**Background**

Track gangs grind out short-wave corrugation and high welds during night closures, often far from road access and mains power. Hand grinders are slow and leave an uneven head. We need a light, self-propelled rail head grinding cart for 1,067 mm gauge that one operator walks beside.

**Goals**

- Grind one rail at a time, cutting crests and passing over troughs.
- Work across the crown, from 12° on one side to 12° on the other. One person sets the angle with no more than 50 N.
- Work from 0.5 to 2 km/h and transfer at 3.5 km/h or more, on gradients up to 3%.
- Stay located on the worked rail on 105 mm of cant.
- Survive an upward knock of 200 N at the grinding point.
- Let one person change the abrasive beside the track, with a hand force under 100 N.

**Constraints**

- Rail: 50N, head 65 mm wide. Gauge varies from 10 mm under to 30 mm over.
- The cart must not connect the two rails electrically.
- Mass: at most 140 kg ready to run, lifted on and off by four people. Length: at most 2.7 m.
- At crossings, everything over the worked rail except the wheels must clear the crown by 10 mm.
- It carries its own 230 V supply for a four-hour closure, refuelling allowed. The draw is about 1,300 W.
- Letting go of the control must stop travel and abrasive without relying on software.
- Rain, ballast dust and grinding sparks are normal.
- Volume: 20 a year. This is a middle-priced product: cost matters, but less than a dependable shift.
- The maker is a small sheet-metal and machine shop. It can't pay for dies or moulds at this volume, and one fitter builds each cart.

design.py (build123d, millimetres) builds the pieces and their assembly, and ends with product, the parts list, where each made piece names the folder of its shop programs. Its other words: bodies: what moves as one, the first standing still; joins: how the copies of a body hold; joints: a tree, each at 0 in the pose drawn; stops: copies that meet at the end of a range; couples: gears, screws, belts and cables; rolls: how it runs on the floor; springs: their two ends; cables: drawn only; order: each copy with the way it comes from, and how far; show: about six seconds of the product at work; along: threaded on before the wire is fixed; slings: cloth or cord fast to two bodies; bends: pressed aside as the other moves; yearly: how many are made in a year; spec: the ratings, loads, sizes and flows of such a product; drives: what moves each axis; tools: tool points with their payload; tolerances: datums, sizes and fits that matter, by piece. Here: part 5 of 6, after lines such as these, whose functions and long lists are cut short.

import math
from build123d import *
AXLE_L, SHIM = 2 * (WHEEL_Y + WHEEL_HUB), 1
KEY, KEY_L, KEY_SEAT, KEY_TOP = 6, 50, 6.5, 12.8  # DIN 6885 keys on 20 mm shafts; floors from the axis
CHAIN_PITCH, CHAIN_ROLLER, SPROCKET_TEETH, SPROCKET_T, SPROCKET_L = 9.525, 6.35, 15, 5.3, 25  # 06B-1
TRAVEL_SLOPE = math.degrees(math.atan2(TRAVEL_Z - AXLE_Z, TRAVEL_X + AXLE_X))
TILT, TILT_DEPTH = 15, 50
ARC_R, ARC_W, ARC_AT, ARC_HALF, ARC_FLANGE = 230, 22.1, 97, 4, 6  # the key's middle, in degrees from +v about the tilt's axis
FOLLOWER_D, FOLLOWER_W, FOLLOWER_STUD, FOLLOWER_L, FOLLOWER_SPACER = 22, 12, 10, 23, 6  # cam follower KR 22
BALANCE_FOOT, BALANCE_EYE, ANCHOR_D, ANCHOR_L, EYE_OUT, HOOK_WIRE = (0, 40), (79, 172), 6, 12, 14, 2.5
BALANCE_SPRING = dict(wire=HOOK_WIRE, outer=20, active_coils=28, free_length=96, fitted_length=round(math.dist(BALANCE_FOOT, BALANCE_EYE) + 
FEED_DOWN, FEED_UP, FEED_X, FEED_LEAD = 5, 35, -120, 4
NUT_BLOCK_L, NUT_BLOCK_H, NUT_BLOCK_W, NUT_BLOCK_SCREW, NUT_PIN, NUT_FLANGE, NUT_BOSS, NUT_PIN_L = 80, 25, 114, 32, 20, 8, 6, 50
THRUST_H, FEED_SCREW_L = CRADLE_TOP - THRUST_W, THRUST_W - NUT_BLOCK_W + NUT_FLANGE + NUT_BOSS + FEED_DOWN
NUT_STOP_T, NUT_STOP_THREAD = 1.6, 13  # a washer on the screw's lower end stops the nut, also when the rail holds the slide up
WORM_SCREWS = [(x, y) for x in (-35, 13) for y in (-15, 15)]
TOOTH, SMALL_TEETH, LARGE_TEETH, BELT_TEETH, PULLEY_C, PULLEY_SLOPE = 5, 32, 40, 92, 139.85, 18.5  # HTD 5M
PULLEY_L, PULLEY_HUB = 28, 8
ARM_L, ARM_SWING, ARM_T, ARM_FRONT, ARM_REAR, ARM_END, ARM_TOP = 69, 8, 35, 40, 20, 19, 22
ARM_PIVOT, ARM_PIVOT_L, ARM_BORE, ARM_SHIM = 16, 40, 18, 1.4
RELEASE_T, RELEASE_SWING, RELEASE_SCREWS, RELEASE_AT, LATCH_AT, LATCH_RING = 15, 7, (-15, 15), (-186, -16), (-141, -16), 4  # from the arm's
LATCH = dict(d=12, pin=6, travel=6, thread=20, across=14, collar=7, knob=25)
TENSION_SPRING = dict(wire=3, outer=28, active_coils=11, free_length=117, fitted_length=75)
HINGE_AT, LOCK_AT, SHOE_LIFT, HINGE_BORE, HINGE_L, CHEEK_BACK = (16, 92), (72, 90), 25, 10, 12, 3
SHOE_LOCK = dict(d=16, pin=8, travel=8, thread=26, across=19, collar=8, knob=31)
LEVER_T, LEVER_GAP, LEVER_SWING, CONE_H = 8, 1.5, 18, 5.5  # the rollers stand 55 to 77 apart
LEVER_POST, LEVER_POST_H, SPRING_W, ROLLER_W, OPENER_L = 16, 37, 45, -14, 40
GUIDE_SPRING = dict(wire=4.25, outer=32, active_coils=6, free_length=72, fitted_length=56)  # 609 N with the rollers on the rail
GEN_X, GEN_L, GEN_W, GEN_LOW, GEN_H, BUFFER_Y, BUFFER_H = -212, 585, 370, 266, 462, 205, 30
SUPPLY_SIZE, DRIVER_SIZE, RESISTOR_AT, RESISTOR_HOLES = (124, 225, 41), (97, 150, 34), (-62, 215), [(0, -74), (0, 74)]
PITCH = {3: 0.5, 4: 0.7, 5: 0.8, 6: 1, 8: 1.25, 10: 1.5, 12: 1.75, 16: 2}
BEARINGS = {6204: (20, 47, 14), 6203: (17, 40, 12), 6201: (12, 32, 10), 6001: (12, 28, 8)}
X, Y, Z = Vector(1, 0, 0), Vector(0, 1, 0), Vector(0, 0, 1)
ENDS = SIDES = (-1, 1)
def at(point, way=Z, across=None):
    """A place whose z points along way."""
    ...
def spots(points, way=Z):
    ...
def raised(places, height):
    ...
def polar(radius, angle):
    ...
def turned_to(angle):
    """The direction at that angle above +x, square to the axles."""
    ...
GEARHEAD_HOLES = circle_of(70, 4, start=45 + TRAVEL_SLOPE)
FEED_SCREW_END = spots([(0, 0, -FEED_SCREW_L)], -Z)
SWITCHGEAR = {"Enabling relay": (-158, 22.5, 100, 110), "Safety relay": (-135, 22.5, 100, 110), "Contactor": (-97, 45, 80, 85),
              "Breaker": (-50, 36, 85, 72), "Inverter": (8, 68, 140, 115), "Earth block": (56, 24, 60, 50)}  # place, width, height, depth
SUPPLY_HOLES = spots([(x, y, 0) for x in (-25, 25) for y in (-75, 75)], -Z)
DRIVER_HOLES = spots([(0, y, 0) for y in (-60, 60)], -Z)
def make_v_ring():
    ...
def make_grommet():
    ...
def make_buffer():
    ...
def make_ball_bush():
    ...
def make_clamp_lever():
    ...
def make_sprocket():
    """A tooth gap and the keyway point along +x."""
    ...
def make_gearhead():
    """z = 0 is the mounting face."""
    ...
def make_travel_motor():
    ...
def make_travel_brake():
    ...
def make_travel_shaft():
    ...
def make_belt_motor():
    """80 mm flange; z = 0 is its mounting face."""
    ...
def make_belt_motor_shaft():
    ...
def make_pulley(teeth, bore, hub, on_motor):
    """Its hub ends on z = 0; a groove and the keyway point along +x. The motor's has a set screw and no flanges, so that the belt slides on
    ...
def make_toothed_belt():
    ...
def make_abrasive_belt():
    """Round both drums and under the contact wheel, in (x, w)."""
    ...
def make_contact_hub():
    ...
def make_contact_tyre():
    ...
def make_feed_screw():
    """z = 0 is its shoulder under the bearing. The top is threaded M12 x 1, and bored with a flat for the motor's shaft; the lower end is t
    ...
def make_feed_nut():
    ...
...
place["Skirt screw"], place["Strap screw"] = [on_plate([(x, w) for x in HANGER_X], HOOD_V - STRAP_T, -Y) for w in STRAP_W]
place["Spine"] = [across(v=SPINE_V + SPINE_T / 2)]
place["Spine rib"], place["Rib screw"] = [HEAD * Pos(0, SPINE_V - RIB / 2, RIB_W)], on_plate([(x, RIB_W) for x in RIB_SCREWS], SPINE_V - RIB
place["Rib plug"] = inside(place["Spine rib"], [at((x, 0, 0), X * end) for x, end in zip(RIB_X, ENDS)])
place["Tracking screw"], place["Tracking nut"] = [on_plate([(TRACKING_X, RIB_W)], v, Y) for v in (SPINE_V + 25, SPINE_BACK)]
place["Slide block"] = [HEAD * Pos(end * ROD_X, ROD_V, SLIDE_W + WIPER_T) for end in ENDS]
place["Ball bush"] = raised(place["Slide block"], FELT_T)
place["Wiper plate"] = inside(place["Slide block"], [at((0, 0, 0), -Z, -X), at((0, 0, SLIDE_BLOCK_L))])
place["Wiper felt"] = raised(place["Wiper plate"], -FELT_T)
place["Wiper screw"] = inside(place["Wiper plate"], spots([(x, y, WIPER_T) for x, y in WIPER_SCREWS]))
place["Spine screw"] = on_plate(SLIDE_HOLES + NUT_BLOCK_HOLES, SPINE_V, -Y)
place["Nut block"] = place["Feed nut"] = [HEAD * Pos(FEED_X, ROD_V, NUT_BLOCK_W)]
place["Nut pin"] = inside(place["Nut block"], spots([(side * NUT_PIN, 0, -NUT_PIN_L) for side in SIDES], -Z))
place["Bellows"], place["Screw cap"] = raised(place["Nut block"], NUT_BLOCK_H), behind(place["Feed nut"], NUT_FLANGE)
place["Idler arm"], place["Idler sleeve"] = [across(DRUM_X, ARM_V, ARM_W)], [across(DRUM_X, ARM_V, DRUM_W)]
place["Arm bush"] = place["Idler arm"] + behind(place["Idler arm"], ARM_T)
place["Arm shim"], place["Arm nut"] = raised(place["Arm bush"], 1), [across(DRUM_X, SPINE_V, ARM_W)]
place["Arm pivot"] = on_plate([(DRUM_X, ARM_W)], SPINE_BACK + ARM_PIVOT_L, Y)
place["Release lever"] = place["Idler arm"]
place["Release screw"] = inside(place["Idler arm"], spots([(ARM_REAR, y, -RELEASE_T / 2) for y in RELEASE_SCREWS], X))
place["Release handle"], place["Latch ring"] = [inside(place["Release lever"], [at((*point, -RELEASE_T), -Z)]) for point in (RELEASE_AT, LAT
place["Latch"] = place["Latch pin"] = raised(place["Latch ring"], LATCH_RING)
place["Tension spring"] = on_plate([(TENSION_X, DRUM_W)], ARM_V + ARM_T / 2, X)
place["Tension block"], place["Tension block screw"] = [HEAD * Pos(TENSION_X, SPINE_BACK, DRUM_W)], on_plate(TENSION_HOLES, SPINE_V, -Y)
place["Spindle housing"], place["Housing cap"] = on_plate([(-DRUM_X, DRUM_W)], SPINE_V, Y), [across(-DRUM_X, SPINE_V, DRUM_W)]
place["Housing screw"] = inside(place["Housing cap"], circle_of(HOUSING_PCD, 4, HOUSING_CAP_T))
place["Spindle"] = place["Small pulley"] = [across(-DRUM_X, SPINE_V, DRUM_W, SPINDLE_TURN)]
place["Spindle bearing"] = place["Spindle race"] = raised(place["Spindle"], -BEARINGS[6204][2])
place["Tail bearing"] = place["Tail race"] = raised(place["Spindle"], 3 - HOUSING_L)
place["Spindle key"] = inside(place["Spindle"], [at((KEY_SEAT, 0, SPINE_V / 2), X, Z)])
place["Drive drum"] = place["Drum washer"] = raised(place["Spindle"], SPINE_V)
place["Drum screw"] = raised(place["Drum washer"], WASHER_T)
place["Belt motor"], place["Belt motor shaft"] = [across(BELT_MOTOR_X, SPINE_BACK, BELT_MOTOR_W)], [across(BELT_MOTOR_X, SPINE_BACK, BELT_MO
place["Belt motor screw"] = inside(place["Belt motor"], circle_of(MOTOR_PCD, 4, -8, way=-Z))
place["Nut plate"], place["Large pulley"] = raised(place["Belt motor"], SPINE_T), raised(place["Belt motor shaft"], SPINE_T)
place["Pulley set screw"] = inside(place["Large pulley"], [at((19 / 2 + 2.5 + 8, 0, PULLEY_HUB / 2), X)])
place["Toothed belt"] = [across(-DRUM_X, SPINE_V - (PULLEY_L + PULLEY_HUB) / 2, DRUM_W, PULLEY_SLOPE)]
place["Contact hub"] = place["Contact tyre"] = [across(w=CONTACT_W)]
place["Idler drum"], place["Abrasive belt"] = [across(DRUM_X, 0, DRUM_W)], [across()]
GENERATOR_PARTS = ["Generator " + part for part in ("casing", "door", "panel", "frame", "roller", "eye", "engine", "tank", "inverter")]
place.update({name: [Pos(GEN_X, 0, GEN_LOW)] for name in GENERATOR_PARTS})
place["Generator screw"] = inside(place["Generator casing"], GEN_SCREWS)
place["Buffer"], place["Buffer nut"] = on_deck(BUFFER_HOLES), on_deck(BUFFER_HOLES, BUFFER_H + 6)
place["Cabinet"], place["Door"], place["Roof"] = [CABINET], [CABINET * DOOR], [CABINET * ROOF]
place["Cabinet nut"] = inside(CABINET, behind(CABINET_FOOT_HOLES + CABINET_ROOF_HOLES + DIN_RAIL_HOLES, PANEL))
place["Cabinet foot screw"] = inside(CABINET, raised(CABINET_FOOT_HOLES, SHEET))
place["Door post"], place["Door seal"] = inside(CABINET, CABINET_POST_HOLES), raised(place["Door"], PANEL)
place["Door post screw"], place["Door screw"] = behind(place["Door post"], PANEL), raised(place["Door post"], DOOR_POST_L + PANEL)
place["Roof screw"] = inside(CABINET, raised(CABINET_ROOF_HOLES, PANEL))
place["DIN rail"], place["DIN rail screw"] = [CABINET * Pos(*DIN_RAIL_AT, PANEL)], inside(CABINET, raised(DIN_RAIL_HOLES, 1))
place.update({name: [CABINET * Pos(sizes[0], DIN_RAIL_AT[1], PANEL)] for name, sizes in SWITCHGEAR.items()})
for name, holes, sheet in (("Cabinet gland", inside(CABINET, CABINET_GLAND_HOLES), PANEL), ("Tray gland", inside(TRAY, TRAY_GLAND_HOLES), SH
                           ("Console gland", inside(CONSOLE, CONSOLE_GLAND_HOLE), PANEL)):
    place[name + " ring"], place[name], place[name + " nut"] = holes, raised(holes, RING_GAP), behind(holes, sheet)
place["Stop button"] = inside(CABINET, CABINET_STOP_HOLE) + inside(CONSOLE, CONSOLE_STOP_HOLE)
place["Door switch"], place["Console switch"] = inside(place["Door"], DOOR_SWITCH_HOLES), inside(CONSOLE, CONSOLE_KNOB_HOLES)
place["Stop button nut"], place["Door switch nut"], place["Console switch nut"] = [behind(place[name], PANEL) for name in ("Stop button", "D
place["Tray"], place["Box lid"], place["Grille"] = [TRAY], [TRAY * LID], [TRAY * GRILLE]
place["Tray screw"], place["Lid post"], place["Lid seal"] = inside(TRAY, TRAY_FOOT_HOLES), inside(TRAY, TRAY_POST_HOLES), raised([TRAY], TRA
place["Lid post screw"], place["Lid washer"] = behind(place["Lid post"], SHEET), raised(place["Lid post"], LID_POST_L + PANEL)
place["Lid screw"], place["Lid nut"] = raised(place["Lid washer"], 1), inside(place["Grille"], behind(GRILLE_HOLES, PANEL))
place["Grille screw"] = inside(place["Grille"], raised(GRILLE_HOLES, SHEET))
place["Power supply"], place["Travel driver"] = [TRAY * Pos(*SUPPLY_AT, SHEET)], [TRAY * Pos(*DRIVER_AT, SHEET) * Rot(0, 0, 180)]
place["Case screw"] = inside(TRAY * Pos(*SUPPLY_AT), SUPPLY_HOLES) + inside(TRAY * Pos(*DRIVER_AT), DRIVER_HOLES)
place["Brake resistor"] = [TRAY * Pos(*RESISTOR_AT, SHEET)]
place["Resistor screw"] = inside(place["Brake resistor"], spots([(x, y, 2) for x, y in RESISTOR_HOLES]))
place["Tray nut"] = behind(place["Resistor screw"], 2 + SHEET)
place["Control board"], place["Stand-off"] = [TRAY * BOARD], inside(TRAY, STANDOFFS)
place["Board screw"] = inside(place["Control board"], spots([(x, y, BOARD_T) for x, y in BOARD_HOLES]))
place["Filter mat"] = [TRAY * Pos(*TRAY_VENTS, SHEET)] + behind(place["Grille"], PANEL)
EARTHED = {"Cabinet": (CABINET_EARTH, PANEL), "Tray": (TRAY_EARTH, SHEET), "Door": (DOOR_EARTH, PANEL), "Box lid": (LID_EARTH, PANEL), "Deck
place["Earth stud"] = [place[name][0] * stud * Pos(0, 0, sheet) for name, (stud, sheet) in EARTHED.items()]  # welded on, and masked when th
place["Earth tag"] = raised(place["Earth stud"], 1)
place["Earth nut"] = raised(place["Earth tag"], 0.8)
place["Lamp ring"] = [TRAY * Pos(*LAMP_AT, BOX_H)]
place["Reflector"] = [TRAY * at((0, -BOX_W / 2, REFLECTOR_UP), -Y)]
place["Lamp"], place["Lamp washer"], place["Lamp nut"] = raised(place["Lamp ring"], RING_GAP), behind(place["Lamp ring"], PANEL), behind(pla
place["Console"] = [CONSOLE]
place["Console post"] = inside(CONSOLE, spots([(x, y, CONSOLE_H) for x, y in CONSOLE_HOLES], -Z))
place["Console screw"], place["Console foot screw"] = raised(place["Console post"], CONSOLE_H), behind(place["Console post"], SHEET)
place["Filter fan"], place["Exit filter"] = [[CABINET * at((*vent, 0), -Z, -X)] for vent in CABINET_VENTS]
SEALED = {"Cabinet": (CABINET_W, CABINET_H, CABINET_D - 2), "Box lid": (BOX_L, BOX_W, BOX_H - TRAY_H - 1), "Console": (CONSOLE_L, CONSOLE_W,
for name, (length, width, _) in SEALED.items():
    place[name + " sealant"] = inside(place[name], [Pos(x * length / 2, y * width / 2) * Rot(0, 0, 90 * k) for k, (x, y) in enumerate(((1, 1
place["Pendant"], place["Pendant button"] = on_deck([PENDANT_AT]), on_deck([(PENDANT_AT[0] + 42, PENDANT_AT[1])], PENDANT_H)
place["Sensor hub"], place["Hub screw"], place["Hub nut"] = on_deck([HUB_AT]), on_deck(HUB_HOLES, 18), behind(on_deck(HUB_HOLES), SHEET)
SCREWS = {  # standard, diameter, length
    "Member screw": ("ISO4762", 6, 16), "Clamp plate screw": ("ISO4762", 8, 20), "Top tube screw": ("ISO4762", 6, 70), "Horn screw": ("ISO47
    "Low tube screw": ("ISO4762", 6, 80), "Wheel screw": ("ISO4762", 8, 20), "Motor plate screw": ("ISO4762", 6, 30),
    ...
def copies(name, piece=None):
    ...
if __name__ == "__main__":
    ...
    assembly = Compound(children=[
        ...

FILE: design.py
        *copies("Large pulley", make_pulley(LARGE_TEETH, 19, 40, True)),  # Large pulley
        *copies("Safety relay", make_switchgear("Safety relay")),  # Safety relay
        *copies("Enabling relay", make_switchgear("Enabling relay")),  # Enabling relay
        *copies("Contactor", make_switchgear("Contactor")),  # Contactor
        *copies("Breaker", make_switchgear("Breaker")),  # Breaker
        *copies("Inverter", make_switchgear("Inverter")),  # Inverter
        *copies("Earth block", make_switchgear("Earth block")),  # Earth block
        *copies("Stop button", make_panel_device(40, 36)),  # Stop button
        *copies("Door switch", make_panel_device(30, 22)),  # Door switch
        *copies("Console switch", make_panel_device(30, 22)),  # Console switch
        *copies("Power supply", make_case(*SUPPLY_SIZE, SUPPLY_HOLES)),  # Power supply
        *copies("Travel driver", make_case(*DRIVER_SIZE, DRIVER_HOLES)),  # Travel driver
        *copies("Brake resistor", make_brake_resistor()),  # Brake resistor
        *copies("Pendant", make_pendant()),  # Pendant
        *copies("Pendant button", make_pendant_button()),  # Pendant button
        *copies("V-ring", make_v_ring()),  # V-ring
        *copies("Grommet", make_grommet()),  # Grommet
        *copies("Buffer", make_buffer()),  # Buffer
        *copies("Ball bush", make_ball_bush()),  # Ball bush
        *copies("Clamp lever", make_clamp_lever()),  # Clamp lever
        *copies("Sprocket", make_sprocket()),  # Sprocket
        *copies("Gearhead", make_gearhead()),  # Gearhead
        *copies("Travel motor", make_travel_motor()),  # Travel motor
        *copies("Travel brake", make_travel_brake()),  # Travel brake
        *copies("Travel shaft", make_travel_shaft()),  # Travel shaft
        *copies("Belt motor", make_belt_motor()),  # Belt motor
        *copies("Belt motor shaft", make_belt_motor_shaft()),  # Belt motor shaft
        *copies("Toothed belt", make_toothed_belt()),  # Toothed belt
        *copies("Abrasive belt", make_abrasive_belt()),  # Abrasive belt
        *copies("Contact hub", make_contact_hub()),  # Contact hub
        *copies("Contact tyre", make_contact_tyre()),  # Contact tyre
        *copies("Feed screw", make_feed_screw()),  # Feed screw
        *copies("Feed nut", make_feed_nut()),  # Feed nut
        *copies("Feed motor", make_feed_motor()),  # Feed motor
        *copies("Feed motor shaft", make_feed_motor_shaft()),  # Feed motor shaft
        *copies("Inclinometer", make_inclinometer()),  # Inclinometer
        *copies("Sensor hub", make_sensor_hub()),  # Sensor hub
        *copies("DIN rail", make_din_rail()),  # DIN rail
        *copies("Lamp", make_lamp()),  # Lamp
        *copies("Generator casing", make_generator_casing()),  # Generator casing
        *copies("Generator door", make_generator_door()),  # Generator door
        *copies("Generator screw", make_generator_screw()),  # Generator screw
        *copies("Generator panel", make_generator_panel()),  # Generator panel
        *copies("Generator frame", make_generator_frame()),  # Generator frame
        *copies("Generator roller", make_generator_roller()),  # Generator roller
        *copies("Generator eye", make_generator_eye()),  # Generator eye
        *copies("Generator engine", make_generator_engine()),  # Generator engine
        *copies("Generator tank", make_generator_tank()),  # Generator tank
        *copies("Generator inverter", make_generator_inverter()),  # Generator inverter
        *copies("Member screw"),  # Member screw
        *copies("Clamp plate screw"),  # Clamp plate screw
        *copies("Top tube screw"),  # Top tube screw
        *copies("Horn screw"),  # Horn screw
        *copies("Low tube screw"),  # Low tube screw
        *copies("Wheel screw"),  # Wheel screw
        *copies("Motor plate screw"),  # Motor plate screw
        *copies("Gearhead screw"),  # Gearhead screw
        *copies("Sector screw"),  # Sector screw
        *copies("Post foot screw"),  # Post foot screw
        *copies("Post screw"),  # Post screw
        *copies("Spring pin"),  # Spring pin
        *copies("Stub screw"),  # Stub screw
        *copies("Shield screw"),  # Shield screw
        *copies("Arc key screw"),  # Arc key screw
        *copies("Bracket screw"),  # Bracket screw
        *copies("Spine screw"),  # Spine screw
        *copies("Tension block screw"),  # Tension block screw
        *copies("Drum screw"),  # Drum screw
        *copies("Belt motor screw"),  # Belt motor screw
        *copies("Stay screw"),  # Stay screw
        *copies("Feed plate screw"),  # Feed plate screw
        *copies("Hub screw"),  # Hub screw
        *copies("Trunk screw"),  # Trunk screw
        *copies("Deck screw"),  # Deck screw
        *copies("Cap screw"),  # Cap screw
        *copies("Head plate screw"),  # Head plate screw
        *copies("Guard screw"),  # Guard screw
        *copies("Handle screw"),  # Handle screw
        *copies("Lug screw"),  # Lug screw
        *copies("Cover screw"),  # Cover screw
        *copies("Sole screw"),  # Sole screw
        *copies("Lever post screw"),  # Lever post screw
        *copies("Sprung roller screw"),  # Sprung roller screw
        *copies("Fixed roller screw"),  # Fixed roller screw
        *copies("Runner screw"),  # Runner screw
        *copies("End plate screw"),  # End plate screw
        *copies("Thrust cap screw"),  # Thrust cap screw
        *copies("Feed stop screw"),  # Feed stop screw
        *copies("Rib screw"),  # Rib screw
        *copies("Hood screw"),  # Hood screw
        *copies("Inclinometer screw"),  # Inclinometer screw
        *copies("Skirt screw"),  # Skirt screw
        *copies("Strap screw"),  # Strap screw
        *copies("Housing screw"),  # Housing screw
        *copies("Cabinet foot screw"),  # Cabinet foot screw
        *copies("Door screw"),  # Door screw
        *copies("Door post screw"),  # Door post screw
        *copies("Roof screw"),  # Roof screw
        *copies("DIN rail screw"),  # DIN rail screw
        *copies("Tray screw"),  # Tray screw
        *copies("Lid screw"),  # Lid screw
        *copies("Lid post screw"),  # Lid post screw
        *copies("Grille screw"),  # Grille screw
        *copies("Case screw"),  # Case screw
        *copies("Board screw"),  # Board screw
        *copies("Console screw"),  # Console screw
        *copies("Console foot screw"),  # Console foot screw
        *copies("Support cap screw"),  # Support cap screw
        *copies("Hood side screw"),  # Hood side screw
        *copies("Strip screw"),  # Strip screw
        *copies("Resistor screw"),  # Resistor screw
        *copies("Wiper screw"),  # Wiper screw
        *copies("Feed motor screw"),  # Feed motor screw
        *copies("Preload screw"),  # Preload screw
        *copies("Pivot block screw"),  # Pivot block screw
        *copies("Pivot screw"),  # Pivot screw
        *copies("Release screw"),  # Release screw
        *copies("Pan screw"),  # Pan screw
        *copies("Tracking screw"),  # Tracking screw
        *copies("Sprocket screw"),  # Sprocket screw
        *copies("Rod set screw"),  # Rod set screw
        *copies("Pulley set screw"),  # Pulley set screw
    ])

# ======== The product

def each(*names, only=None):
    return [f"{name}-{k}" for name in names for k in only or range(1, len(place[name]) + 1)]


def xyz(vector):
    return [round(c, 4) + 0.0 for c in Vector(vector)]


def place_of(copy):
    name, number = copy.rsplit("-", 1)
    return place[name][int(number) - 1]


def way_of(where):
    return Plane(where).z_dir


def made(material, finish, *names):
    folder = lambda name: "hub_washer" if name == "Drum washer" else name.lower().replace(" ", "_")
    return {name: {"folder": folder(name), "material": material, "finish": finish} for name in names}


def standard(bought, *names):
    return {name: {"bought": bought} for name in names}


def unit(bought, grams, finish, *names, **more):
    return {name: {"bought": bought, "grams": grams, "finish": finish, **more} for name in names}


def sealed_bearing(number, grams, outer, inner):
    name = f"ball bearing {number}-2RS"
    return {**unit(name, round(0.72 * grams), "steel", *outer, material="steel"), **unit(name, round(0.28 * grams), "steel", *inner, material="steel")}


def threads(places, d, depth, male=False, pitch=None):
    return [{"male": male, "d": d, "pitch": pitch or PITCH[d], "from": xyz(p.position), "to": xyz(p.position - way_of(p) * depth)} for p in places]


def thread(d, z0, z1, male=False, pitch=None):
    return threads([Pos(0, 0, z1)], d, z1 - z0, male, pitch)


GENERATOR = "inverter generator 230 V 2 kVA, four-stroke petrol"
GEAR_MOTOR = "brushless gear motor 24 V 200 W with 20:1 planetary gearbox, Hall sensors and 1 N m spring brake"
BELT_MOTOR = "permanent-magnet motor, three-phase 230 V 750 W 3000 rpm, with thermal switch"
FEED_MOTOR = "worm gear motor 24 V 15 W, 60 rpm, 1 N m, with encoder"
LEAD_SCREW = "lead screw Tr16x4 with machined ends and bronze flange nut"
CONTACT_WHEEL = "contact wheel 100 x 50, rubber 90 Shore A on an aluminium hub"
FOLLOWER = "cam follower KR 22 PP, sealed, stud M10 x 1"
PLUNGER = "index plunger M12 x 1.5 with a 6 mm pin, a knob and a rest position"
LOCK_PLUNGER = "index plunger M16 x 1.5 with an 8 mm pin, a knob and a rest position"
PENDANT = "control pendant 24 V, IP65, RS-485, with two-channel three-position enabling switch, stop button, keys, speed knob and display"

pieces = {
    **made("aluminium 6061-T6", "aluminium", "Near beam", "Far beam", "Cross member", "Chain trunk", "Clamp plate", "Low tube", "Horn", "Bearing plate",
           "Wheel spacer", "Motor plate", "Sector", "Handle post", "Outer cheek", "Inner cheek", "Sole", "Runner",
           "End plate", "Back plate", "Rod bracket", "Thrust block", "Tilt handle", "Hood stay", "Spine", "Spine rib",
           "Slide block", "Nut block", "Idler arm", "Tension block", "Spindle housing", "Drive drum", "Idler drum", "Console post", "Door post",
           "Lid post", "Outer lug", "Inner lug", "Pivot block", "Release lever"),
    **made("aluminium 5052-H32", "aluminium", "Deck", "Bearing cap", "Support cap", "Head plate", "Sprocket shield", "Runner cap", "Hood", "Feed plate",
           "Skirt", "Gusset", "Strap", "Housing cap", "Wiper plate", "Tray", "Console", "Outer slot cover", "Inner slot cover", "Key shim"),
    **made("aluminium 6061-T6", "#4b535b paint", "Top tube"),
    **made("PA6", "#6a6c6c plastic", "Near wheel", "Far wheel"),
    **made("rubber EPDM", "black rubber", "Cable liner"),
    **made("acetal (POM)", "black plastic", "Snubber"),
    **made("HDPE", "black plastic", "Chain strip"),
    **made("mild steel S235", "zinc steel", "Hub washer", "Guide lever", "Lever post", "Clamp washer", "Thrust cap", "Nut plate", "Drum washer"),
    **made("aluminium 6061-T4", "aluminium", "Handle"),
    **made("spring steel", "zinc steel", "Guide spring", "Balance spring", "Tension spring"),
    **made("free-cutting steel 11SMnPb30", "zinc steel", "Spring seat", "Roller bush", "Roller cone", "Idler sleeve", "Lever pivot", "Eccentric bush"),
    **made("steel C45", "zinc steel", "Axle", "Stub axle", "Arc key"),
    **made("free-cutting steel 11SMnPb30", "steel", "Stub spacer"),
    **made("acetal (POM)", "white plastic", "Runner rim"),
    **made("PA12", "grey plastic", "Chain guard", "Chain pan", "Sprocket cap"),
    **made("alloy steel 42CrMo4", "blackened steel", "Spindle"),
    **made("aluminium 5052-H32", "#e4decc paint", "Cabinet", "Door", "Roof"),
    **made("aluminium 5052-H32", "white paint", "Box lid"),
    **made("aluminium 5052-H32", "#4b535b paint", "Grille"),
    **made("FR4", "green plastic", "Control board"),
    **{name: {"bought": f"{kind} M{d}x{length}", "finish": "zinc steel"} for name, (kind, d, length) in SCREWS.items()},
    **standard("ISO4035 M8", "Shoe lock nut"), **standard("ISO4035 M12", "Arm nut"), **standard("ISO10511 M4", "Strip nut", "Pan nut"), **standard("ISO7040 M8", "Buffer nut"), **standard("ISO10511 M12", "Stub nut"),
    **standard("ISO4035 M6", "Tracking nut", "Anchor nut"), **standard("ISO7089 M5", "Shield washer", "Snubber washer"), **standard("NYLON M5", "Lid washer"), **standard("ISO7089 M12", "Stub washer"),
    **standard("CLINCH M4", "Cabinet nut", "Lid nut", "Hood top nut", "Hub nut", "Tray nut"), **standard("CLINCH M5", "Skirt nut", "Hood side nut"), **standard("STANDOFF M3x8", "Stand-off"),
    **standard("ISO10511 M12x1", "Thrust nut"), **standard("ISO7040 M5", "Earth nut", "Shield nut"),
    **unit("weld stud M5 x 10, ISO 13918 PT, AlMg3", 0.6, "aluminium", "Earth stud", material="aluminium 5052-H32", threads=thread(5, 1.5, 10, True)),
    **sealed_bearing(6204, 106, ["Axle bearing", "Support bearing", "Spindle bearing"], ["Axle bearing race", "Support race", "Spindle race"]),
    **sealed_bearing(6201, 37, ["Guide roller"], ["Guide roller race"]), **sealed_bearing(6001, 22, ["Thrust bearing"], ["Thrust race"]),
    **sealed_bearing(6203, 65, ["Tail bearing", "Inner stub bearing", "Outer stub bearing"], ["Tail race", "Inner stub race", "Outer stub race"]),
    **unit("washer DIN 7349 8.4 x 21 x 4", 9, "zinc steel", "Stub end washer", "Pivot washer", material="steel"), **unit("washer DIN 7349 6.4 x 17 x 3", 4.6, "zinc steel", "Gearhead washer", material="steel"),
    **unit("washer ISO 7093 21 x 60 x 4", 78, "zinc steel", "Lamp washer", material="steel"), **unit("washer ISO 7093 6.4 x 18 x 1.6", 2.8, "zinc steel", "Feed stop washer", material="steel"),
    **unit("spacer 12.2 x 17 x 4", 3.5, "zinc steel", "Latch ring", material="steel"), **unit("shim ring DIN 988 20 x 28 x 1", 2.3, "steel", "Axle shim", material="steel"),
    **unit("spacer 6.4 x 16 x 9.5", 12.5, "zinc steel", "Roller spacer", material="steel"), **unit("spacer 5.3 x 10 x 22", 3.4, "aluminium", "Trunk spacer", material="aluminium"),
    **unit("spacer 5.3 x 10 x 25", 11, "zinc steel", "Snubber sleeve", material="steel"),
    **unit("flanged composite bush 8 x 10 x 9.5, flange 15", 2.8, "steel", "Hinge bush", material="mild steel strip with sintered bronze and PTFE lining"),
    **unit("flanged composite bush 16 x 18 x 12, flange 24", 6.5, "steel", "Arm bush", "Pivot bush", material="mild steel strip with sintered bronze and PTFE lining"),
    **unit("shim ring DIN 988 16 x 22 x 1.4", 2, "steel", "Arm shim", material="steel"), **unit("spacer 10.2 x 18 x 6", 8, "zinc steel", "Follower spacer", material="steel"),
    **unit("multi-turn wave spring 21 x 28, 100 N at 3, free 5.5, solid 1.2", 2.5, "steel", "Axle spring"),
    **unit("dowel pin ISO 8734 4 x 20", 2, "steel", "Bracket dowel", "Slide dowel", material="steel"),
    **unit(FOLLOWER, 24, "steel", "Follower stud", material="steel", threads=thread(FOLLOWER_STUD, -FOLLOWER_L, 12 - FOLLOWER_L, True, 1)), **unit(FOLLOWER, 21, "steel", "Follower roller", material="steel"),
    **unit("thin nut M10 x 1", 5.6, "zinc steel", "Follower nut", material="steel", threads=thread(FOLLOWER_STUD, 0, 5, pitch=1)),
    **unit(PLUNGER, 16, "zinc steel", "Latch", material="steel", threads=thread(12, -LATCH["thread"], -1, True, 1.5)), **unit(PLUNGER, 16, "black plastic", "Latch pin"),
    **unit(LOCK_PLUNGER, 44, "zinc steel", "Shoe lock", material="steel", threads=thread(16, -SHOE_LOCK["thread"], -1, True, 1.5)), **unit(LOCK_PLUNGER, 32, "black plastic", "Shoe lock pin"),
    **unit("thin nut M16 x 1.5", 18, "zinc steel", "Plunger nut", material="steel", threads=thread(16, 0, 8, pitch=1.5)),
    **unit("star knob 32 with steel stud M8 x 40 and nylon locking patch", 26, "black plastic", "Stop screw", threads=thread(8, -OPENER_L, 0, True)),
    **unit("gear lever 12 x 100 with stud M10 and ball knob 30", 100, "blackened steel", "Release handle", threads=thread(10, -14, 0, True)),
    **unit("spring anchor 8 x 16 with groove, head 12 and stud M6 x 12", 9, "zinc steel", "Low anchor", material="steel", threads=thread(ANCHOR_D, -12, 0, True)),
    **unit("eye bolt DIN 444 M6 x 30, threaded to the eye", 12, "zinc steel", "Top anchor", material="steel", threads=thread(6, -30, -8, True)),
    **unit("three disc springs DIN 2093 C 16 x 8.2 x 0.4 in series, free 2.7, 165 N flat", 1.4, "blackened steel", "Drag spring", material="spring steel"),
    **unit("linear shaft 20 g6 x 177, induction hardened, hard chromed and ground to size, ends chamfered", 435, "chrome", "Guide rod", material="hardened shaft steel"),
    **unit("shoulder screw ISO 7379 16 x 40, M12", 110, "blackened steel", "Arm pivot", material="steel", threads=thread(12, -ARM_PIVOT_L - 18, -ARM_PIVOT_L, True)),
    **unit("felt wiper ring 20 x 32 x 3, oiled", 0.6, "white felt", "Wiper felt", material="felt"),
    **unit("sewn bellows 24 x 36, 10 to 60 long, coated aramid cloth, with self-adhesive flanges", 6, "black rubber", "Bellows", material="fabric", flexible=True),
    **unit("push-on cap 20 x 54, EPDM", 7, "black rubber", "Screw cap", material="rubber EPDM"),
    **unit("silicone seam sealant", 4, "grey rubber", "Cabinet sealant", "Box lid sealant", "Console sealant", material="silicone"),
    **unit("filter fan 230 V 10 W, 25 m3/h, IP54, snap-in for a 92 x 92 cut-out", 330, "#e4decc plastic", "Filter fan"), **unit("exit filter, IP54, snap-in for a 92 x 92 cut-out", 70, "#e4decc plastic", "Exit filter"),
    **unit("parallel key DIN 6885 A 6 x 6 x 50", 14, "steel", "Sprocket key", "Wheel key", "Spindle key", material="steel"),
    **unit("thin nut M12 x 1", 8, "zinc steel", "Sensor nut", material="steel", threads=thread(12, 0, 6, pitch=1)),
    **unit("lock nut M20 x 1.5", 3, "black plastic", "Cabinet gland nut", "Tray gland nut", "Console gland nut", "Lamp nut", material="PA6", threads=thread(20, 0, 6, pitch=1.5)),
    **unit("fixing nut M22 x 1.5", 3, "black plastic", "Stop button nut", "Door switch nut", "Console switch nut", material="PA6", threads=thread(22, 0, 6, pitch=1.5)),
    **unit("shoulder screw ISO 7379 8 x 12, M6", 12, "blackened steel", "Hinge screw", material="steel", threads=thread(6, -HINGE_L - 11, -HINGE_L, True)),
    **unit("shoulder screw ISO 7379 6 x 50, M5", 15, "blackened steel", "Nut pin", material="steel", threads=thread(5, -NUT_PIN_L - 9.5, -NUT_PIN_L, True)),
    **unit("knurled knob 26 with stud M6 x 14", 30, "steel", "Hood knob", material="steel", threads=thread(6, -14, 0, True)),
    **unit("adjustable clamp lever 63 with stud M8 x 20", 85, "steel", "Clamp lever", material="steel", threads=thread(8, -20, 0, True)),
    **unit("V-ring seal VA-28, NBR", 3, "black rubber", "V-ring", material="rubber NBR"),
    **unit("flush plug for tube 40 x 3, EPDM", 3, "grey rubber", "Tube plug", material="rubber EPDM"), **unit("filter mat 104 x 46 x 6", 4, "white felt", "Filter mat", material="felt"),
    **unit("closed-cell foam tape 10 x 3, self-adhesive", 7, "black rubber", "Door seal", "Lid seal", material="foam"),
    **unit("flat sealing ring 20 x 26 x 1.5, EPDM", 0.4, "black rubber", "Cabinet gland ring", "Tray gland ring", "Console gland ring", "Lamp ring", material="rubber EPDM"),
    **unit("cable tie 7.6 x 300, black nylon, 540 N", 3.5, "black plastic", "Motor cable tie", "Feed cable tie", material="PA6"),
    **unit("ring terminal M5, tinned", 2, "tin", "Earth tag", material="brass"), **unit("plug for tube 25 x 25 x 3, EPDM", 4, "black rubber", "Rib plug", material="rubber EPDM"),
    **unit("grommet for a 20 hole, EPDM", 2, "black rubber", "Grommet", material="rubber EPDM"),
    **unit("cable gland M20 x 1.5, IP68", 12, "black plastic", "Cabinet gland", "Tray gland", "Console gland", material="PA6", threads=thread(20, -10, 0, True, 1.5)),
    **unit("anti-vibration mount 40 x 30 with two studs M8 x 23", 75, "black rubber", "Buffer", threads=thread(8, -23, 0, True) + thread(8, BUFFER_H, BUFFER_H + 23, True)),
    **unit("linear ball bush LM20LUU, sealed", 180, "steel", "Ball bush", material="steel"),
    **unit("sprocket 06B-1, 15 teeth, bore 20 with keyway", 141, "blackened steel", "Sprocket", material="steel", threads=threads([at((17, 0, SPROCKET_L / 2), X)], 6, 17 - KEY_TOP)),
    **unit("roller chain 06B-1, 72 links", 280, "blackened steel", "Drive chain", material="steel"), **unit("roller chain 06B-1, 448 links", 1750, "blackened steel", "Long chain", material="steel"),
    **unit("timing pulley HTD 32-5M-15, hub turned to 28, bore 20 with keyway", 100, "aluminium", "Small pulley", material="aluminium"),
    **unit("timing pulley HTD 40-5M-15 without flanges, bore 19 with keyway", 160, "aluminium", "Large pulley", material="aluminium", threads=threads([at((20, 0, PULLEY_HUB / 2), X)], 5, 7.7)),
    **unit("timing belt HTD 460-5M-15", 28, "black rubber", "Toothed belt", material="rubber"),
    **unit("abrasive belt 50 x 2750, zirconia grit 36", 170, "#3a3532 rubber", "Abrasive belt", material="fabric", flexible=True),
    **unit(CONTACT_WHEEL, 500, "aluminium", "Contact hub", material="aluminium"), **unit(CONTACT_WHEEL, 170, "black rubber", "Contact tyre", material="rubber"),
    **unit(GEAR_MOTOR, 1400, "aluminium", "Gearhead", threads=threads(GEARHEAD_HOLES, 6, 12)), **unit(GEAR_MOTOR, 1600, "grey paint", "Travel motor"),
    **unit(GEAR_MOTOR, 450, "steel", "Travel brake"), **unit(GEAR_MOTOR, 200, "steel", "Travel shaft"),
    **unit(BELT_MOTOR, 2700, "aluminium", "Belt motor"), **unit(BELT_MOTOR, 210, "steel", "Belt motor shaft"),
    **unit(FEED_MOTOR, 340, "steel", "Feed motor", threads=threads(spots([(x, y, 0) for x, y in WORM_SCREWS]), 4, 6)), **unit(FEED_MOTOR, 20, "steel", "Feed motor shaft"),
    **unit(LEAD_SCREW, 150, "steel", "Feed screw", material="steel", threads=thread(12, BEARINGS[6001][2], THRUST_H + 1, True, 1) + threads(FEED_SCREW_END, 6, NUT_STOP_THREAD)),
    **unit(LEAD_SCREW, 110, "brass", "Feed nut", material="phosphor bronze"),
    **unit("inductive proximity sensor M12 x 1, 4 mm on all metals, 24 V, PNP, with plug", 25, "steel", "Limit switch", threads=thread(12, 0, 32, True, 1)),
    **unit("inclinometer 24 V, 30 degrees each way, 0 to 10 V", 220, "aluminium", "Inclinometer"),
    **unit("sensor distributor 24 V, four M12 ports, IP67", 130, "yellow plastic", "Sensor hub"),
    **unit("DIN rail 35 x 7.5 x 240", 80, "zinc steel", "DIN rail", material="steel"), **unit("earth terminal block, eight ways", 50, "green plastic", "Earth block"),
    **unit("safety relay 230 V, two channels, manual reset, with two instant contacts and one delayed 1.5 s", 220, "yellow plastic", "Safety relay"),
    **unit("safety relay 230 V, two channels with cross-short monitoring, automatic reset, with two instant contacts and one delayed 1 s", 220, "yellow plastic", "Enabling relay"), **unit("contactor 230 V 12 A, three poles", 330, "grey plastic", "Contactor"),
    **unit("residual-current circuit breaker 230 V 10 A 30 mA, two poles", 220, "white plastic", "Breaker"), **unit("frequency inverter 230 V 750 W 4.2 A, with hard-wired safe torque off, power factor correction, braking resistor and fan", 900, "dark grey plastic", "Inverter"),
    **unit("emergency stop button 22, two break contacts", 60, "red plastic", "Stop button", threads=thread(22, -16, 0, True, 1.5)),
    **unit("selector switch 22, three positions", 45, "black plastic", "Door switch", threads=thread(22, -16, 0, True, 1.5)),
    **unit("selector switch 22, three positions, spring return to the middle", 45, "black plastic", "Console switch", threads=thread(22, -16, 0, True, 1.5)),
    **unit(PENDANT, 380, "dark grey plastic", "Pendant"), **unit(PENDANT, 20, "red plastic", "Pendant button"),
    **unit("power supply 230 V to 24 V 600 W, with fan and fuse", 950, "aluminium", "Power supply", threads=threads(SUPPLY_HOLES, 4, 6)),
    **unit("brushless motor driver 24 V 15 A, with two-channel safe torque off, braking chopper and encoder output", 400, "black paint", "Travel driver", threads=threads(DRIVER_HOLES, 4, 6)),
    **unit("braking resistor 3.3 ohm 100 W in an aluminium case", 230, "aluminium", "Brake resistor"),
    **unit("LED work lamp 24 V 10 W on an M20 foot", 350, "black paint", "Lamp", threads=thread(20, -14, 0, True, 1.5)),
    **unit("amber reflector 60 x 24, self-adhesive", 7, "#f0a020 plastic", "Reflector", material="acrylic"),
    **unit(GENERATOR, 4200, "#f2b233 paint", "Generator casing"), **unit(GENERATOR, 150, "dark grey paint", "Generator door"), **unit(GENERATOR, 600, "black paint", "Generator panel"),
    **unit(GENERATOR, 4500, "black paint", "Generator frame"), **unit(GENERATOR, 200, "#3552a0 plastic", "Generator roller"), **unit(GENERATOR, 350, "#d8cfb4 paint", "Generator eye"),
    **unit(GENERATOR, 13000, "aluminium", "Generator engine"), **unit(GENERATOR, 3800, "black paint", "Generator tank"), **unit(GENERATOR, 1200, "aluminium", "Generator inverter"),
    **unit(GENERATOR, 3, "blackened steel", "Generator screw"),
}
pieces["Near wheel"]["inside"] = pieces["Far wheel"]["inside"] = "black plastic"

# ---- What moves. Screws without a lock nut take medium thread locker; the four that the skirt hangs on have a nylon patch instead.
# Belt motor, gear motor, snubbers and eccentric bushes are set and then screwed fast; these settings and the shoes' stop screws aren't joints
bodies = {
    "frame": [],
    "front axle": each("Axle", "Sprocket key", "Near wheel", "Far wheel", "Axle shim", "Axle spring", only=[1]) + each("Support race", "Wheel key", "Wheel spacer", "V-ring", "Hub washer", "Wheel screw", "Axle bearing race", "Sprocket", "Sprocket screw", only=[1, 2]),
    "rear axle": each("Axle", "Sprocket key", "Near wheel", "Far wheel", "Axle shim", "Axle spring", only=[2]) + each("Support race", "Wheel key", "Wheel spacer", "V-ring", "Hub washer", "Wheel screw", "Axle bearing race", only=[3, 4]) + each("Sprocket", "Sprocket screw", only=[3]),
    "travel shaft": each("Travel shaft") + each("Sprocket", "Sprocket screw", only=[4]),

    "cradle": each("Arc key", "Key shim", "Arc key screw", "Clamp washer", "Drag spring", "Clamp lever", "Balance spring", "End plate", "End plate screw", "Back plate", "Rod bracket", "Bracket screw", "Guide rod", "Rod set screw",
                   "Thrust block", "Thrust bearing", "Thrust cap", "Thrust cap screw", "Hood", "Hood screw", "Hood top nut", "Hood side nut", "Hood stay", "Stay screw", "Hood knob",
                   "Feed plate", "Feed plate screw", "Feed motor", "Feed motor screw", "Inclinometer", "Inclinometer screw", "Tilt handle", "Limit switch",
                   "Skirt", "Gusset", "Strap", "Skirt nut", "Skirt screw", "Strap screw", "Sensor nut", "Hood side screw", "Bracket dowel", "Top anchor", "Anchor nut", "Bellows",
                   "Follower stud", "Follower spacer", "Follower nut"),
    "feed screw": each("Feed screw", "Thrust race", "Thrust nut", "Feed motor shaft", "Feed stop washer", "Feed stop screw"),
    "feed nut": each("Feed nut", "Screw cap"),
    "slide": each("Spine", "Spine screw", "Slide block", "Ball bush", "Slide dowel", "Wiper plate", "Wiper felt", "Wiper screw", "Nut block", "Nut pin", "Stub washer",
                  "Tension block", "Tension block screw", "Tension spring", "Arm pivot", "Arm shim", "Arm nut",
                  "Spine rib", "Rib plug", "Rib screw", "Tracking screw", "Tracking nut", "Nut plate", "Spindle housing", "Housing cap", "Housing screw", "Spindle bearing", "Tail bearing", "Belt motor", "Belt motor screw", "Toothed belt", "Abrasive belt")
             + each("Stub axle", "Stub nut", "Inner stub race", "Outer stub race", "Stub spacer", "Stub end washer", "Stub screw", only=[3]),
    "idler arm": each("Idler arm", "Idler sleeve", "Arm bush", "Release lever", "Release screw", "Release handle", "Latch", "Latch ring")
                 + each("Stub axle", "Inner stub race", "Outer stub race", "Stub spacer", "Stub end washer", "Stub screw", only=[4]),
    "spindle": each("Spindle", "Spindle race", "Tail race", "Spindle key", "Small pulley", "Drive drum", "Drum washer", "Drum screw"),
    "belt latch": each("Latch pin"),
    "belt motor shaft": each("Belt motor shaft", "Large pulley", "Pulley set screw"),
    "contact wheel": each("Contact hub", "Contact tyre") + each("Inner stub bearing", "Outer stub bearing", only=[3]),
    "idler": each("Idler drum") + each("Inner stub bearing", "Outer stub bearing", only=[4]),
}


def hinge(name, on, copy, axis, moves=None, **more):
    return {"name": name, "type": "hinge", "on": on, "moves": moves or name, "at": xyz(place_of(copy).position), "axis": xyz(axis), **more}


def slide(name, on, copy, axis, travel, moves=None, **more):
    return {**hinge(name, on, copy, axis, moves, range=travel, **more), "type": "slide"}


def spring(copy, sizes, first, second):
    foot = place_of(copy)
    return {"copy": copy, "from": [first, xyz(foot.position)], "to": [second, xyz(raised([foot], sizes["fitted_length"])[0].position)]}


joints = [
    hinge("front axle", "frame", "Axle-1", Y), hinge("rear axle", "frame", "Axle-2", Y), hinge("travel shaft", "frame", "Travel shaft-1", Y),
    # Half a turn of each clamp lever frees the tilt; the levers aren't joints
    hinge("tilt", "frame", "Arc key-1", X, "cradle", range=[-TILT, TILT], holds_by=["Clamp washer-1", "Outer slot cover-1"]),
    slide("feed", "cradle", "Feed screw-1", Z, [-FEED_DOWN, FEED_UP], "feed nut"), slide("float", "feed nut", "Feed screw-1", Z, [0, FEED_UP], "slide", holds_by="load"),
    hinge("feed screw", "cradle", "Feed screw-1", Z),
    hinge("spindle", "slide", "Spindle-1", Y), hinge("belt motor shaft", "slide", "Belt motor shaft-1", Y),
    hinge("contact wheel", "slide", "Contact hub-1", Y), hinge("idler arm", "slide", "Idler arm-1", -Y, range=[-ARM_SWING, ARM_SWING]), hinge("idler", "idler arm", "Idler drum-1", Y),
    slide("belt latch", "idler arm", "Latch-1", -Y, [0, LATCH["travel"]], after={"idler arm": -RELEASE_SWING}, holds_by=["Latch pin-1", "Latch-1"]),
]
for k, roller in enumerate(each("Follower roller"), 1):
    bodies[f"tilt roller {k}"] = [roller]
    joints.append(hinge(f"tilt roller {k}", "cradle", roller, X))
stops = [{"joint": "tilt", "at": side * TILT, "between": ["Follower roller-4", "Sector-2"]} for side in SIDES]
stops += [{"joint": "idler arm", "at": side * ARM_SWING, "between": ["Idler sleeve-1", "Spine-1"]} for side in SIDES]
stops += [{"joint": "feed", "at": -FEED_DOWN, "between": ["Wiper plate-1", "Rod bracket-1"]}, {"joint": "float", "at": 0, "between": ["Nut block-1", "Feed nut-1"]}]
stops += [{"joint": "feed", "at": -FEED_DOWN, "between": ["Feed nut-1", "Feed stop washer-1"]}]
stops += [{"joint": joint, "at": FEED_UP, "between": ["Wiper plate-2", "Rod bracket-3"]} for joint in ("feed", "float")]
stops += [{"joint": "belt latch", "at": LATCH["travel"], "between": ["Latch pin-1", "Latch-1"]}]
springs = [spring(copy, BALANCE_SPRING, "frame", "cradle") for copy in each("Balance spring")] + [spring("Tension spring-1", TENSION_SPRING, "slide", "idler arm")]
for k, (end, word) in enumerate(zip(ENDS, ("front", "rear")), 1):
    shoe, lock, runner, lever, sprung, fixed = [f"{word} {name}" for name in ("shoe", "shoe lock", "runner", "guide lever", "sprung roller", "fixed roller")]
    bodies[shoe] = (each("Sole", "Outer cheek", "Inner cheek", "Pivot block", "Shoe lock", "Plunger nut", "Stop screw", "Preload screw", "Shoe lock nut", "Roller spacer", "Fixed roller screw", "Eccentric bush",
                         "Stub axle", "Stub nut", "Inner stub race", "Outer stub race", "Stub spacer", "Stub end washer", "Stub screw", only=[k])
                    + each("Roller bush", "Guide roller race", "Roller cone", "Spring seat", only=[k + 2]) + each("Hinge bush", "Pivot bush", only=[k, k + 2])
                    + each("Pivot block screw", only=[2 * k - 1, 2 * k]) + each("Sole screw", only=range(4 * k - 3, 4 * k + 1)) + each("Guide spring", only=[k]))
    bodies[runner] = each("Runner", "Runner rim", "Runner cap", "Inner stub bearing", "Outer stub bearing", only=[k]) + each("Runner screw", only=range(3 * k - 2, 3 * k + 1))
    bodies[lever] = (each("Guide lever", "Lever pivot", "Pivot washer", "Pivot screw", "Lever post", "Spring pin", "Spring seat", "Roller bush", "Guide roller race", "Roller cone", "Sprung roller screw", only=[k])
                     + each("Lever post screw", only=[2 * k - 1, 2 * k]))
    bodies[sprung], bodies[fixed], bodies[lock] = each("Guide roller", only=[k]), each("Guide roller", only=[k + 2]), each("Shoe lock pin", only=[k])
    joints += [hinge(shoe, "frame", f"Hinge screw-{k}", -Y * end, range=[0, SHOE_LIFT], after={lock: SHOE_LOCK["travel"]}, holds_by=[f"Shoe lock pin-{k}", f"Inner lug-{k}"]),
               slide(lock, shoe, f"Shoe lock-{k}", Y, [0, SHOE_LOCK["travel"]], holds_by=[f"Shoe lock pin-{k}", f"Shoe lock-{k}"]),
               hinge(runner, shoe, f"Runner-{k}", Y), hinge(lever, shoe, f"Lever pivot-{k}", -Z * end, range=[0, LEVER_SWING]),
               hinge(sprung, lever, f"Guide roller-{k}", Z), hinge(fixed, shoe, f"Guide roller-{k + 2}", Z)]
    stops += [{"joint": shoe, "at": 0, "between": [f"Sole-{k}", f"Sector-{k}"]}, {"joint": shoe, "at": SHOE_LIFT, "between": [f"Outer cheek-{k}", f"Sector-{k}"]},
              {"joint": lever, "at": 0, "between": [f"Lever post-{k}", f"Stop screw-{k}"]}, {"joint": lever, "at": LEVER_SWING, "between": [f"Lever post-{k}", f"Sole-{k}"]},
              {"joint": lock, "at": 0, "between": [f"Shoe lock pin-{k}", f"Shoe lock-{k}"]}]
    springs.append(spring(f"Guide spring-{k}", GUIDE_SPRING, lever, shoe))

couples = [
    {"follows": "travel shaft", "drive": "front axle", "between": ["Sprocket-4", "Sprocket-1"], "belt": "Drive chain-1"},
    {"follows": "rear axle", "drive": "front axle", "between": ["Sprocket-3", "Sprocket-2"], "belt": "Long chain-1"},
    {"follows": "feed screw", "drive": "feed", "ratio": -360 / FEED_LEAD, "between": ["Feed screw-1", "Feed nut-1"], "unit": True},
    {"follows": "belt motor shaft", "drive": "spindle", "between": ["Large pulley-1", "Small pulley-1"], "belt": "Toothed belt-1"},
    {"follows": "idler", "drive": "spindle", "between": ["Idler drum-1", "Drive drum-1"], "belt": "Abrasive belt-1"},
    {"follows": "contact wheel", "drive": "spindle", "between": ["Contact tyre-1", "Drive drum-1"], "belt": "Abrasive belt-1"},
]

joins = [[nut, sheet + "-1", "press"] for name, sheet in (("Cabinet nut", "Cabinet"), ("Stand-off", "Tray"), ("Lid nut", "Box lid"), ("Hub nut", "Deck"), ("Tray nut", "Tray"),
                                                          ("Hood top nut", "Hood"), ("Hood side nut", "Hood"), ("Skirt nut", "Skirt")) for nut in each(name)]
joins += [[device, "DIN rail-1", "snap"] for device in each(*SWITCHGEAR)]
joins += [[ring, hub, "press"] for name in ("Inner stub bearing", "Outer stub bearing") for ring, hub in zip(each(name), each("Runner", "Contact hub", "Idler drum"))]
joins += [[stuck, base, "glue"] for stuck, base in zip(each("Bellows", "Door seal", "Lid seal", "Filter mat"), each("Thrust cap", "Door", "Tray", "Tray", "Box lid"))]
joins += [[bead, name + "-1", "glue"] for name in SEALED for bead in each(name + " sealant")] + [[vent, "Cabinet-1", "snap"] for vent in each("Filter fan", "Exit filter")] + [["Bellows-1", "Nut block-1", "glue"], ["Reflector-1", "Box lid-1", "glue"]]
joins += [[plate, f"Low tube-{k // 2 + 1}", "glue"] for k, plate in enumerate(each("Clamp plate"))]  # epoxy fills the bores, so that the low tubes neither turn nor rattle
joins += [[pin, plate, "press"] for name, plate in (("Bracket dowel", "Back plate-1"), ("Slide dowel", "Spine-1"), ("Arm bush", "Idler arm-1"), ("Screw cap", "Feed nut-1")) for pin in each(name)]
joins += [[tube, snubber, "press"] for tube, snubber in zip(each("Snubber sleeve"), each("Snubber"))] + [[ring, "Spindle-1", "press"] for ring in each("Spindle race", "Tail race")]
joins += [["Pendant-1", "Deck-1", "rests"]]  # stowed
joins += [[inner, outer, "press"] for inner, outer in zip(each("Pivot bush", "Hinge bush", "Cable liner"), each("Pivot block", "Pivot block", "Outer cheek", "Inner cheek", "Cross member") + each("Cross member")[-1:])]
joins += [[stud, sheet, "weld"] for stud, sheet in zip(each("Earth stud"), each(*EARTHED))] + [[plug, "Spine rib-1", "press"] for plug in each("Rib plug")]
joins += [[tie, "Near beam-1", "tie"] for tie in each("Motor cable tie", "Feed cable tie")]
joins += [[plug, f"Top tube-{k // 2 + 1}", "press"] for k, plug in enumerate(each("Tube plug"))]
joins += [[ring, spacer, "press"] for ring, spacer in zip(each("V-ring"), each("Wheel spacer"))]  # they are stretched on


# ---- Order of assembly

def put(*names, only=None, way=None, travel=60):
    """One step for each direction: the copies come along their own z, unless a way is given."""
    steps = {}
    for copy in each(*names, only=only):
        steps.setdefault(tuple(xyz(way or way_of(place_of(copy)))), []).append(copy)
    return [{"put": copies, "from": list(direction), "travel": travel} for direction, copies in steps.items()]


def one_by_one(*names, **how):
    return [step for name in names for step in put(name, **how)]


def group(name, steps, way=None, travel=60, path=None):
    """Built on the bench, then put in as one."""
    move = {"path": [xyz(leg) for leg in path]} if path else {"from": xyz(way), "travel": travel}
    return [{"group": name, "steps": steps}, {"put": ["@" + name], **move}]


def looped(name, how="threaded"):  # chains are threaded and closed by a link; the endless belts are slipped on sideways while slack
    return [{"put": each(name), "in_place": how}]


def axle_steps(k):
    sprockets = {1: ((2, Y), (1, -Y)), 2: ((3, -Y),)}[k]
    steps = put("Axle", only=[k]) + put("Sprocket key", only=[k], travel=20)
    for number, way in sprockets:
        steps += put("Sprocket", only=[number], way=way, travel=AXLE_L) + put("Sprocket screw", only=[number], travel=20)
    return group(f"axle {k}", steps, path=[Y * 270, -Z * 120])


def clamp_steps(k):
    steps = put("Clamp plate", only=[k]) + put("Support bearing", "Support race", only=[k]) + put("Support cap", only=[k]) + put("Support cap screw", only=[2 * k - 1, 2 * k])
    return group(f"clamp plate {k}", steps, Y * CORNERS[k - 1][1], 280)


def bush_steps(k):
    steps = put("Slide block", only=[k]) + put("Ball bush", only=[k], travel=90) + one_by_one("Wiper felt", "Wiper plate", only=[2 * k - 1, 2 * k])
    return group(f"bush {k}", steps + put("Wiper screw", only=range(4 * k - 3, 4 * k + 1)), Y)


def stub_steps(k, *hub):
    """A hub with its bearings goes onto its stub axle."""
    bench = [{"put": list(hub)}] + put("Inner stub bearing", "Inner stub race", only=[k], way=Y) + put("Stub spacer", only=[k], travel=100) + put("Outer stub bearing", "Outer stub race", only=[k])
    return group(f"hub {k}", bench, -Y, 110) + one_by_one("Stub end washer", "Stub screw", only=[k])


def shoe_steps(k):
    two, both = [2 * k - 1, 2 * k], [k, k + 2]
    steps = put("Sole", only=[k]) + group(f"pivot block {k}", put("Pivot block", only=[k]) + put("Pivot bush", only=both), Z) + put("Pivot block screw", only=two)
    lever = one_by_one("Guide lever", "Lever post", "Lever pivot", "Spring pin", only=[k]) + put("Lever post screw", only=two)
    steps += group(f"lever {k}", lever, -Z, 80) + one_by_one("Pivot washer", "Pivot screw", only=[k])
    steps += one_by_one("Spring seat", "Guide spring", only=[k]) + put("Spring seat", only=[k + 2], way=-Y)  # a cramp holds the spring short until the outer cheek is on
    for cheek, number in zip(("Outer cheek", "Inner cheek"), both):
        steps += group(f"{cheek.lower()} {k}", put(cheek, only=[k]) + put("Hinge bush", only=[number]), Z, 120)
    steps += put("Sole screw", only=range(4 * k - 3, 4 * k + 1)) + one_by_one("Eccentric bush", "Stub axle", "Stub nut", only=[k]) + stub_steps(k, f"Runner-{k}")
    steps += one_by_one("Runner rim", "Runner cap", only=[k]) + put("Runner screw", only=range(3 * k - 2, 3 * k + 1))
    for number, screw in zip(both, ("Sprung roller screw", "Fixed roller screw")):
        steps += put("Roller spacer", only=[k], way=-Z) if number > 2 else []
        steps += put("Roller bush", only=[number], way=-Z) + put("Guide roller", "Guide roller race", only=[number], way=-Z) + put("Roller cone", only=[number]) + put(screw, only=[k], travel=80)
    steps += one_by_one("Shoe lock nut", "Preload screw", "Stop screw", "Plunger nut", only=[k])
    return group(f"shoe {k}", steps, path=[X * ENDS[k - 1] * 15, -Z * 130]) + put("Hinge screw", only=both) + put("Shoe lock", "Shoe lock pin", only=[k])


def shield_steps():
    steps = put("Trunk spacer", only=[1, 2], way=-X, travel=25) + put("Trunk spacer", only=[3, 4], way=X, travel=25)
    steps += [{"put": [copy], "path": [xyz(Y * side * 15), xyz(X * end * -18), xyz(Z * -100)]} for copy, (end, side) in zip(each("Sprocket shield"), CORNERS)]
    steps += put("Shield screw", only=range(1, 5)) + one_by_one("Shield washer", "Shield nut", only=range(1, 5), travel=15) + looped("Long chain")
    for k, end in enumerate(ENDS, 1):
        steps += [{"group": f"snubber {k}", "steps": one_by_one("Snubber", "Snubber sleeve", only=[k])},
                  {"put": [f"Sprocket cap-{k}", f"@snubber {k}"], "from": xyz(X * end), "travel": 160}]
    return steps + put("Snubber washer") + put("Shield screw", only=range(5, 11)) + one_by_one("Shield washer", "Shield nut", only=range(5, 11), travel=15)


def earth_steps(k):
    return one_by_one("Earth stud", "Earth tag", "Earth nut", only=[k], travel=140)


arm_steps = put("Idler arm") + put("Arm bush") + put("Release lever", way=-X) + one_by_one("Release screw", "Release handle", "Latch ring", travel=90) + put("Latch", "Latch pin")

slide_steps = (
    put("Spine") + bush_steps(1) + bush_steps(2) + put("Slide dowel") + put("Nut block", way=Y) + put("Spine screw")
    + put("Arm shim", only=[1], way=Y) + group("idler arm", arm_steps, Y) + put("Arm shim", only=[2]) + one_by_one("Arm pivot", "Arm nut", travel=70)
    + put("Tension spring", way=-X, travel=10) + [{"put": each("Tension block"), "path": [xyz(X * -10), xyz(Y * 20), xyz(Z * -60)]}] + put("Tension block screw") + put("Idler sleeve")
    + put("Spine rib", way=-Y) + one_by_one("Rib plug", "Rib screw", "Tracking nut", "Tracking screw") + put("Spindle housing")
    + group("spindle", put("Spindle") + put("Spindle bearing", "Spindle race", travel=90) + put("Tail bearing", "Tail race", way=Y), -Y, 120)
    + one_by_one("Housing cap", "Housing screw", "Spindle key", "Small pulley", travel=90)
    + put("Belt motor", "Belt motor shaft", way=Y) + one_by_one("Nut plate", "Belt motor screw", "Large pulley", "Pulley set screw", travel=140) + looped("Toothed belt")
    + one_by_one("Drive drum", "Drum washer", "Drum screw", travel=90)
    + put("Stub axle", only=[3, 4]) + put("Stub washer") + put("Stub nut", only=[3]) + stub_steps(3, "Contact hub-1", "Contact tyre-1") + stub_steps(4, "Idler drum-1") + looped("Abrasive belt")
    + group("lead screw", [{"put": each("Feed screw", "Feed nut")}] + one_by_one("Feed stop washer", "Feed stop screw"), -Z, 160)
    + one_by_one("Nut pin", "Screw cap") + put("Bellows", travel=100)
    + group("thrust bearing", put("Thrust block") + put("Thrust bearing", "Thrust race", way=-Z) + one_by_one("Thrust cap", "Thrust cap screw"), Z) + put("Thrust nut")
    + put("Guide rod", travel=200) + put("Rod bracket", only=[1, 2], way=-Z) + put("Rod bracket", only=[3, 4]) + put("Rod set screw", only=[1, 2, 3, 4])
    + put("Back plate", way=Y, travel=120) + put("Rod bracket", only=[5]) + one_by_one("Bracket dowel", "Bracket screw") + put("Tilt handle") + put("Rod set screw", only=[5])
    + put("End plate", only=[1], way=-X) + put("End plate", only=[2], way=X) + put("End plate screw") + put("Limit switch") + put("Sensor nut")
    + [step for k, eye in enumerate(place["Top anchor"], 1) for step in group(f"eye {k}", put("Top anchor", only=[k]) + put("Anchor nut", only=[k], way=-way_of(eye)), way_of(eye), 25)]
)

order = (

    put("Near beam") + put("Cross member", way=Y) + put("Far beam", way=Y) + put("Member screw", travel=80) + put("Cable liner", travel=30) + put("Chain trunk", way=-Z) + put("Trunk screw", travel=110)
    + put("Chain strip", only=[1, 2], way=-X, travel=950) + put("Chain strip", only=[3, 4], way=X, travel=950) + one_by_one("Strip screw", "Strip nut", travel=40)
    + put("Sector", way=-Y, travel=80) + put("Sector screw", travel=80) + put("Handle post") + put("Post foot screw", travel=80)
    + put("Handle", way=Z) + put("Handle screw") + put("Post screw", travel=70)
    + clamp_steps(1) + clamp_steps(3) + axle_steps(1) + axle_steps(2) + clamp_steps(2) + clamp_steps(4) + put("Clamp plate screw", travel=80)
    + group("gear motor", put("Motor plate") + put("Gearhead", "Travel motor", "Travel brake", "Travel shaft", way=Y) + one_by_one("Gearhead washer", "Gearhead screw")
            + put("Sprocket", only=[4], way=-Y) + put("Sprocket screw", only=[4]), Z, 110) + put("Motor plate screw") + looped("Drive chain")
    + put("Chain guard", way=turned_to(TRAVEL_SLOPE + 90), travel=120) + put("Guard screw") + put("Chain pan", way=turned_to(TRAVEL_SLOPE - 90)) + one_by_one("Pan screw", "Pan nut", travel=25)
    + put("Low tube", "Top tube", travel=1000) + put("Top tube screw", travel=90) + put("Tube plug")
    + put("Horn", only=[1, 2], way=-X, travel=100) + put("Horn", only=[3, 4], way=X, travel=100) + put("Horn screw")
    + put("Bearing plate", travel=140) + put("Axle bearing", "Axle bearing race", travel=140) + put("Low tube screw", travel=100)
    + put("Head plate", way=Z) + put("Head plate screw") + one_by_one("Bearing cap", "Cap screw", "Wheel spacer", "V-ring", "Axle shim", "Axle spring", "Wheel key", "Near wheel", "Far wheel", "Hub washer", "Wheel screw", travel=120)
    + shield_steps()
    + put("Low anchor") + put("Arc key", only=[1], way=X) + put("Arc key", only=[2], way=-X) + group("head", slide_steps, Z, 300)
    + put("Follower spacer", travel=40) + put("Follower stud", "Follower roller") + put("Follower nut", travel=12) + put("Key shim", way=Vector(0, *polar(1, ARC_AT))) + put("Arc key screw", travel=40)
    + [step for k, end in enumerate(ENDS, 1) for step in put("Outer slot cover", "Inner slot cover", only=[k], way=X * end)] + one_by_one("Cover screw", "Clamp washer", "Drag spring", "Clamp lever", travel=40)
    + [step for k, where in enumerate(place["Balance spring"], 1) for step in put("Balance spring", only=[k], way=-way_of(where), travel=170)]
    + [step for k, end in enumerate(ENDS, 1) for step in put("Outer lug", "Inner lug", only=[k], way=X * end)] + put("Lug screw") + shoe_steps(1) + shoe_steps(2)
    + put("Hood stay", way=Z) + put("Stay screw")
    + group("hood", put("Hood") + put("Hood top nut", "Hood side nut", travel=20), Z, 280) + one_by_one("Hood screw", "Hood knob", "Hood side screw", "Inclinometer", "Inclinometer screw")
    + group("feed motor", put("Feed plate") + put("Feed motor", "Feed motor shaft", way=Z) + put("Feed motor screw"), Z) + put("Feed plate screw")
    + group("skirt", put("Skirt") + put("Skirt nut") + put("Gusset", "Strap") + put("Skirt screw"), -Y) + put("Strap screw")
    + looped("Motor cable tie", "tied") + looped("Feed cable tie", "tied")
    + group("deck", put("Deck") + earth_steps(5) + one_by_one("Grommet", "Hub nut", "Sensor hub", "Hub screw", "Console post", "Console foot screw"), Z, 110) + put("Deck screw", travel=120)
    + group("cabinet", put("Cabinet") + earth_steps(1) + looped("Cabinet sealant", "poured")
            + one_by_one("Cabinet nut", "Cabinet gland ring", "Cabinet gland", "Cabinet gland nut", travel=20) + one_by_one("Stop button", "Stop button nut", only=[1])
            + put("Filter fan", "Exit filter") + one_by_one("DIN rail", "DIN rail screw", *SWITCHGEAR, "Door post", "Door post screw", travel=140), Z) + put("Cabinet foot screw")
    + group("door", put("Door") + earth_steps(3) + one_by_one("Door seal", "Door switch", "Door switch nut"), -X) + put("Door screw") + put("Roof", way=Z) + put("Roof screw")
    + group("console", put("Console") + looped("Console sealant", "poured") + one_by_one("Console gland ring", "Console gland", "Console gland nut", travel=20)
            + one_by_one("Stop button", "Stop button nut", only=[2]) + one_by_one("Console switch", "Console switch nut"), Z, 110) + put("Console screw")
    + group("tray", put("Tray") + put("Stand-off", "Tray nut", travel=20) + earth_steps(2) + put("Filter mat", only=[1])
            + one_by_one("Lid seal", "Tray gland ring", "Tray gland", "Tray gland nut", "Power supply", "Travel driver", "Case screw", "Brake resistor", "Resistor screw", "Control board", "Board screw", "Lid post", "Lid post screw"), Z) + put("Tray screw")
    + group("lid", put("Box lid") + earth_steps(4) + looped("Box lid sealant", "poured") + put("Filter mat", only=[2]) + one_by_one("Lid nut", "Grille", "Grille screw", "Lamp ring", "Lamp", "Lamp washer", "Lamp nut", "Reflector", travel=30), Z, 170)
    + one_by_one("Lid washer", "Lid screw")
    + put("Buffer") + put(*GENERATOR_PARTS, "Generator screw", way=Z) + put("Buffer nut", travel=25) + put("Pendant", "Pendant button")
)
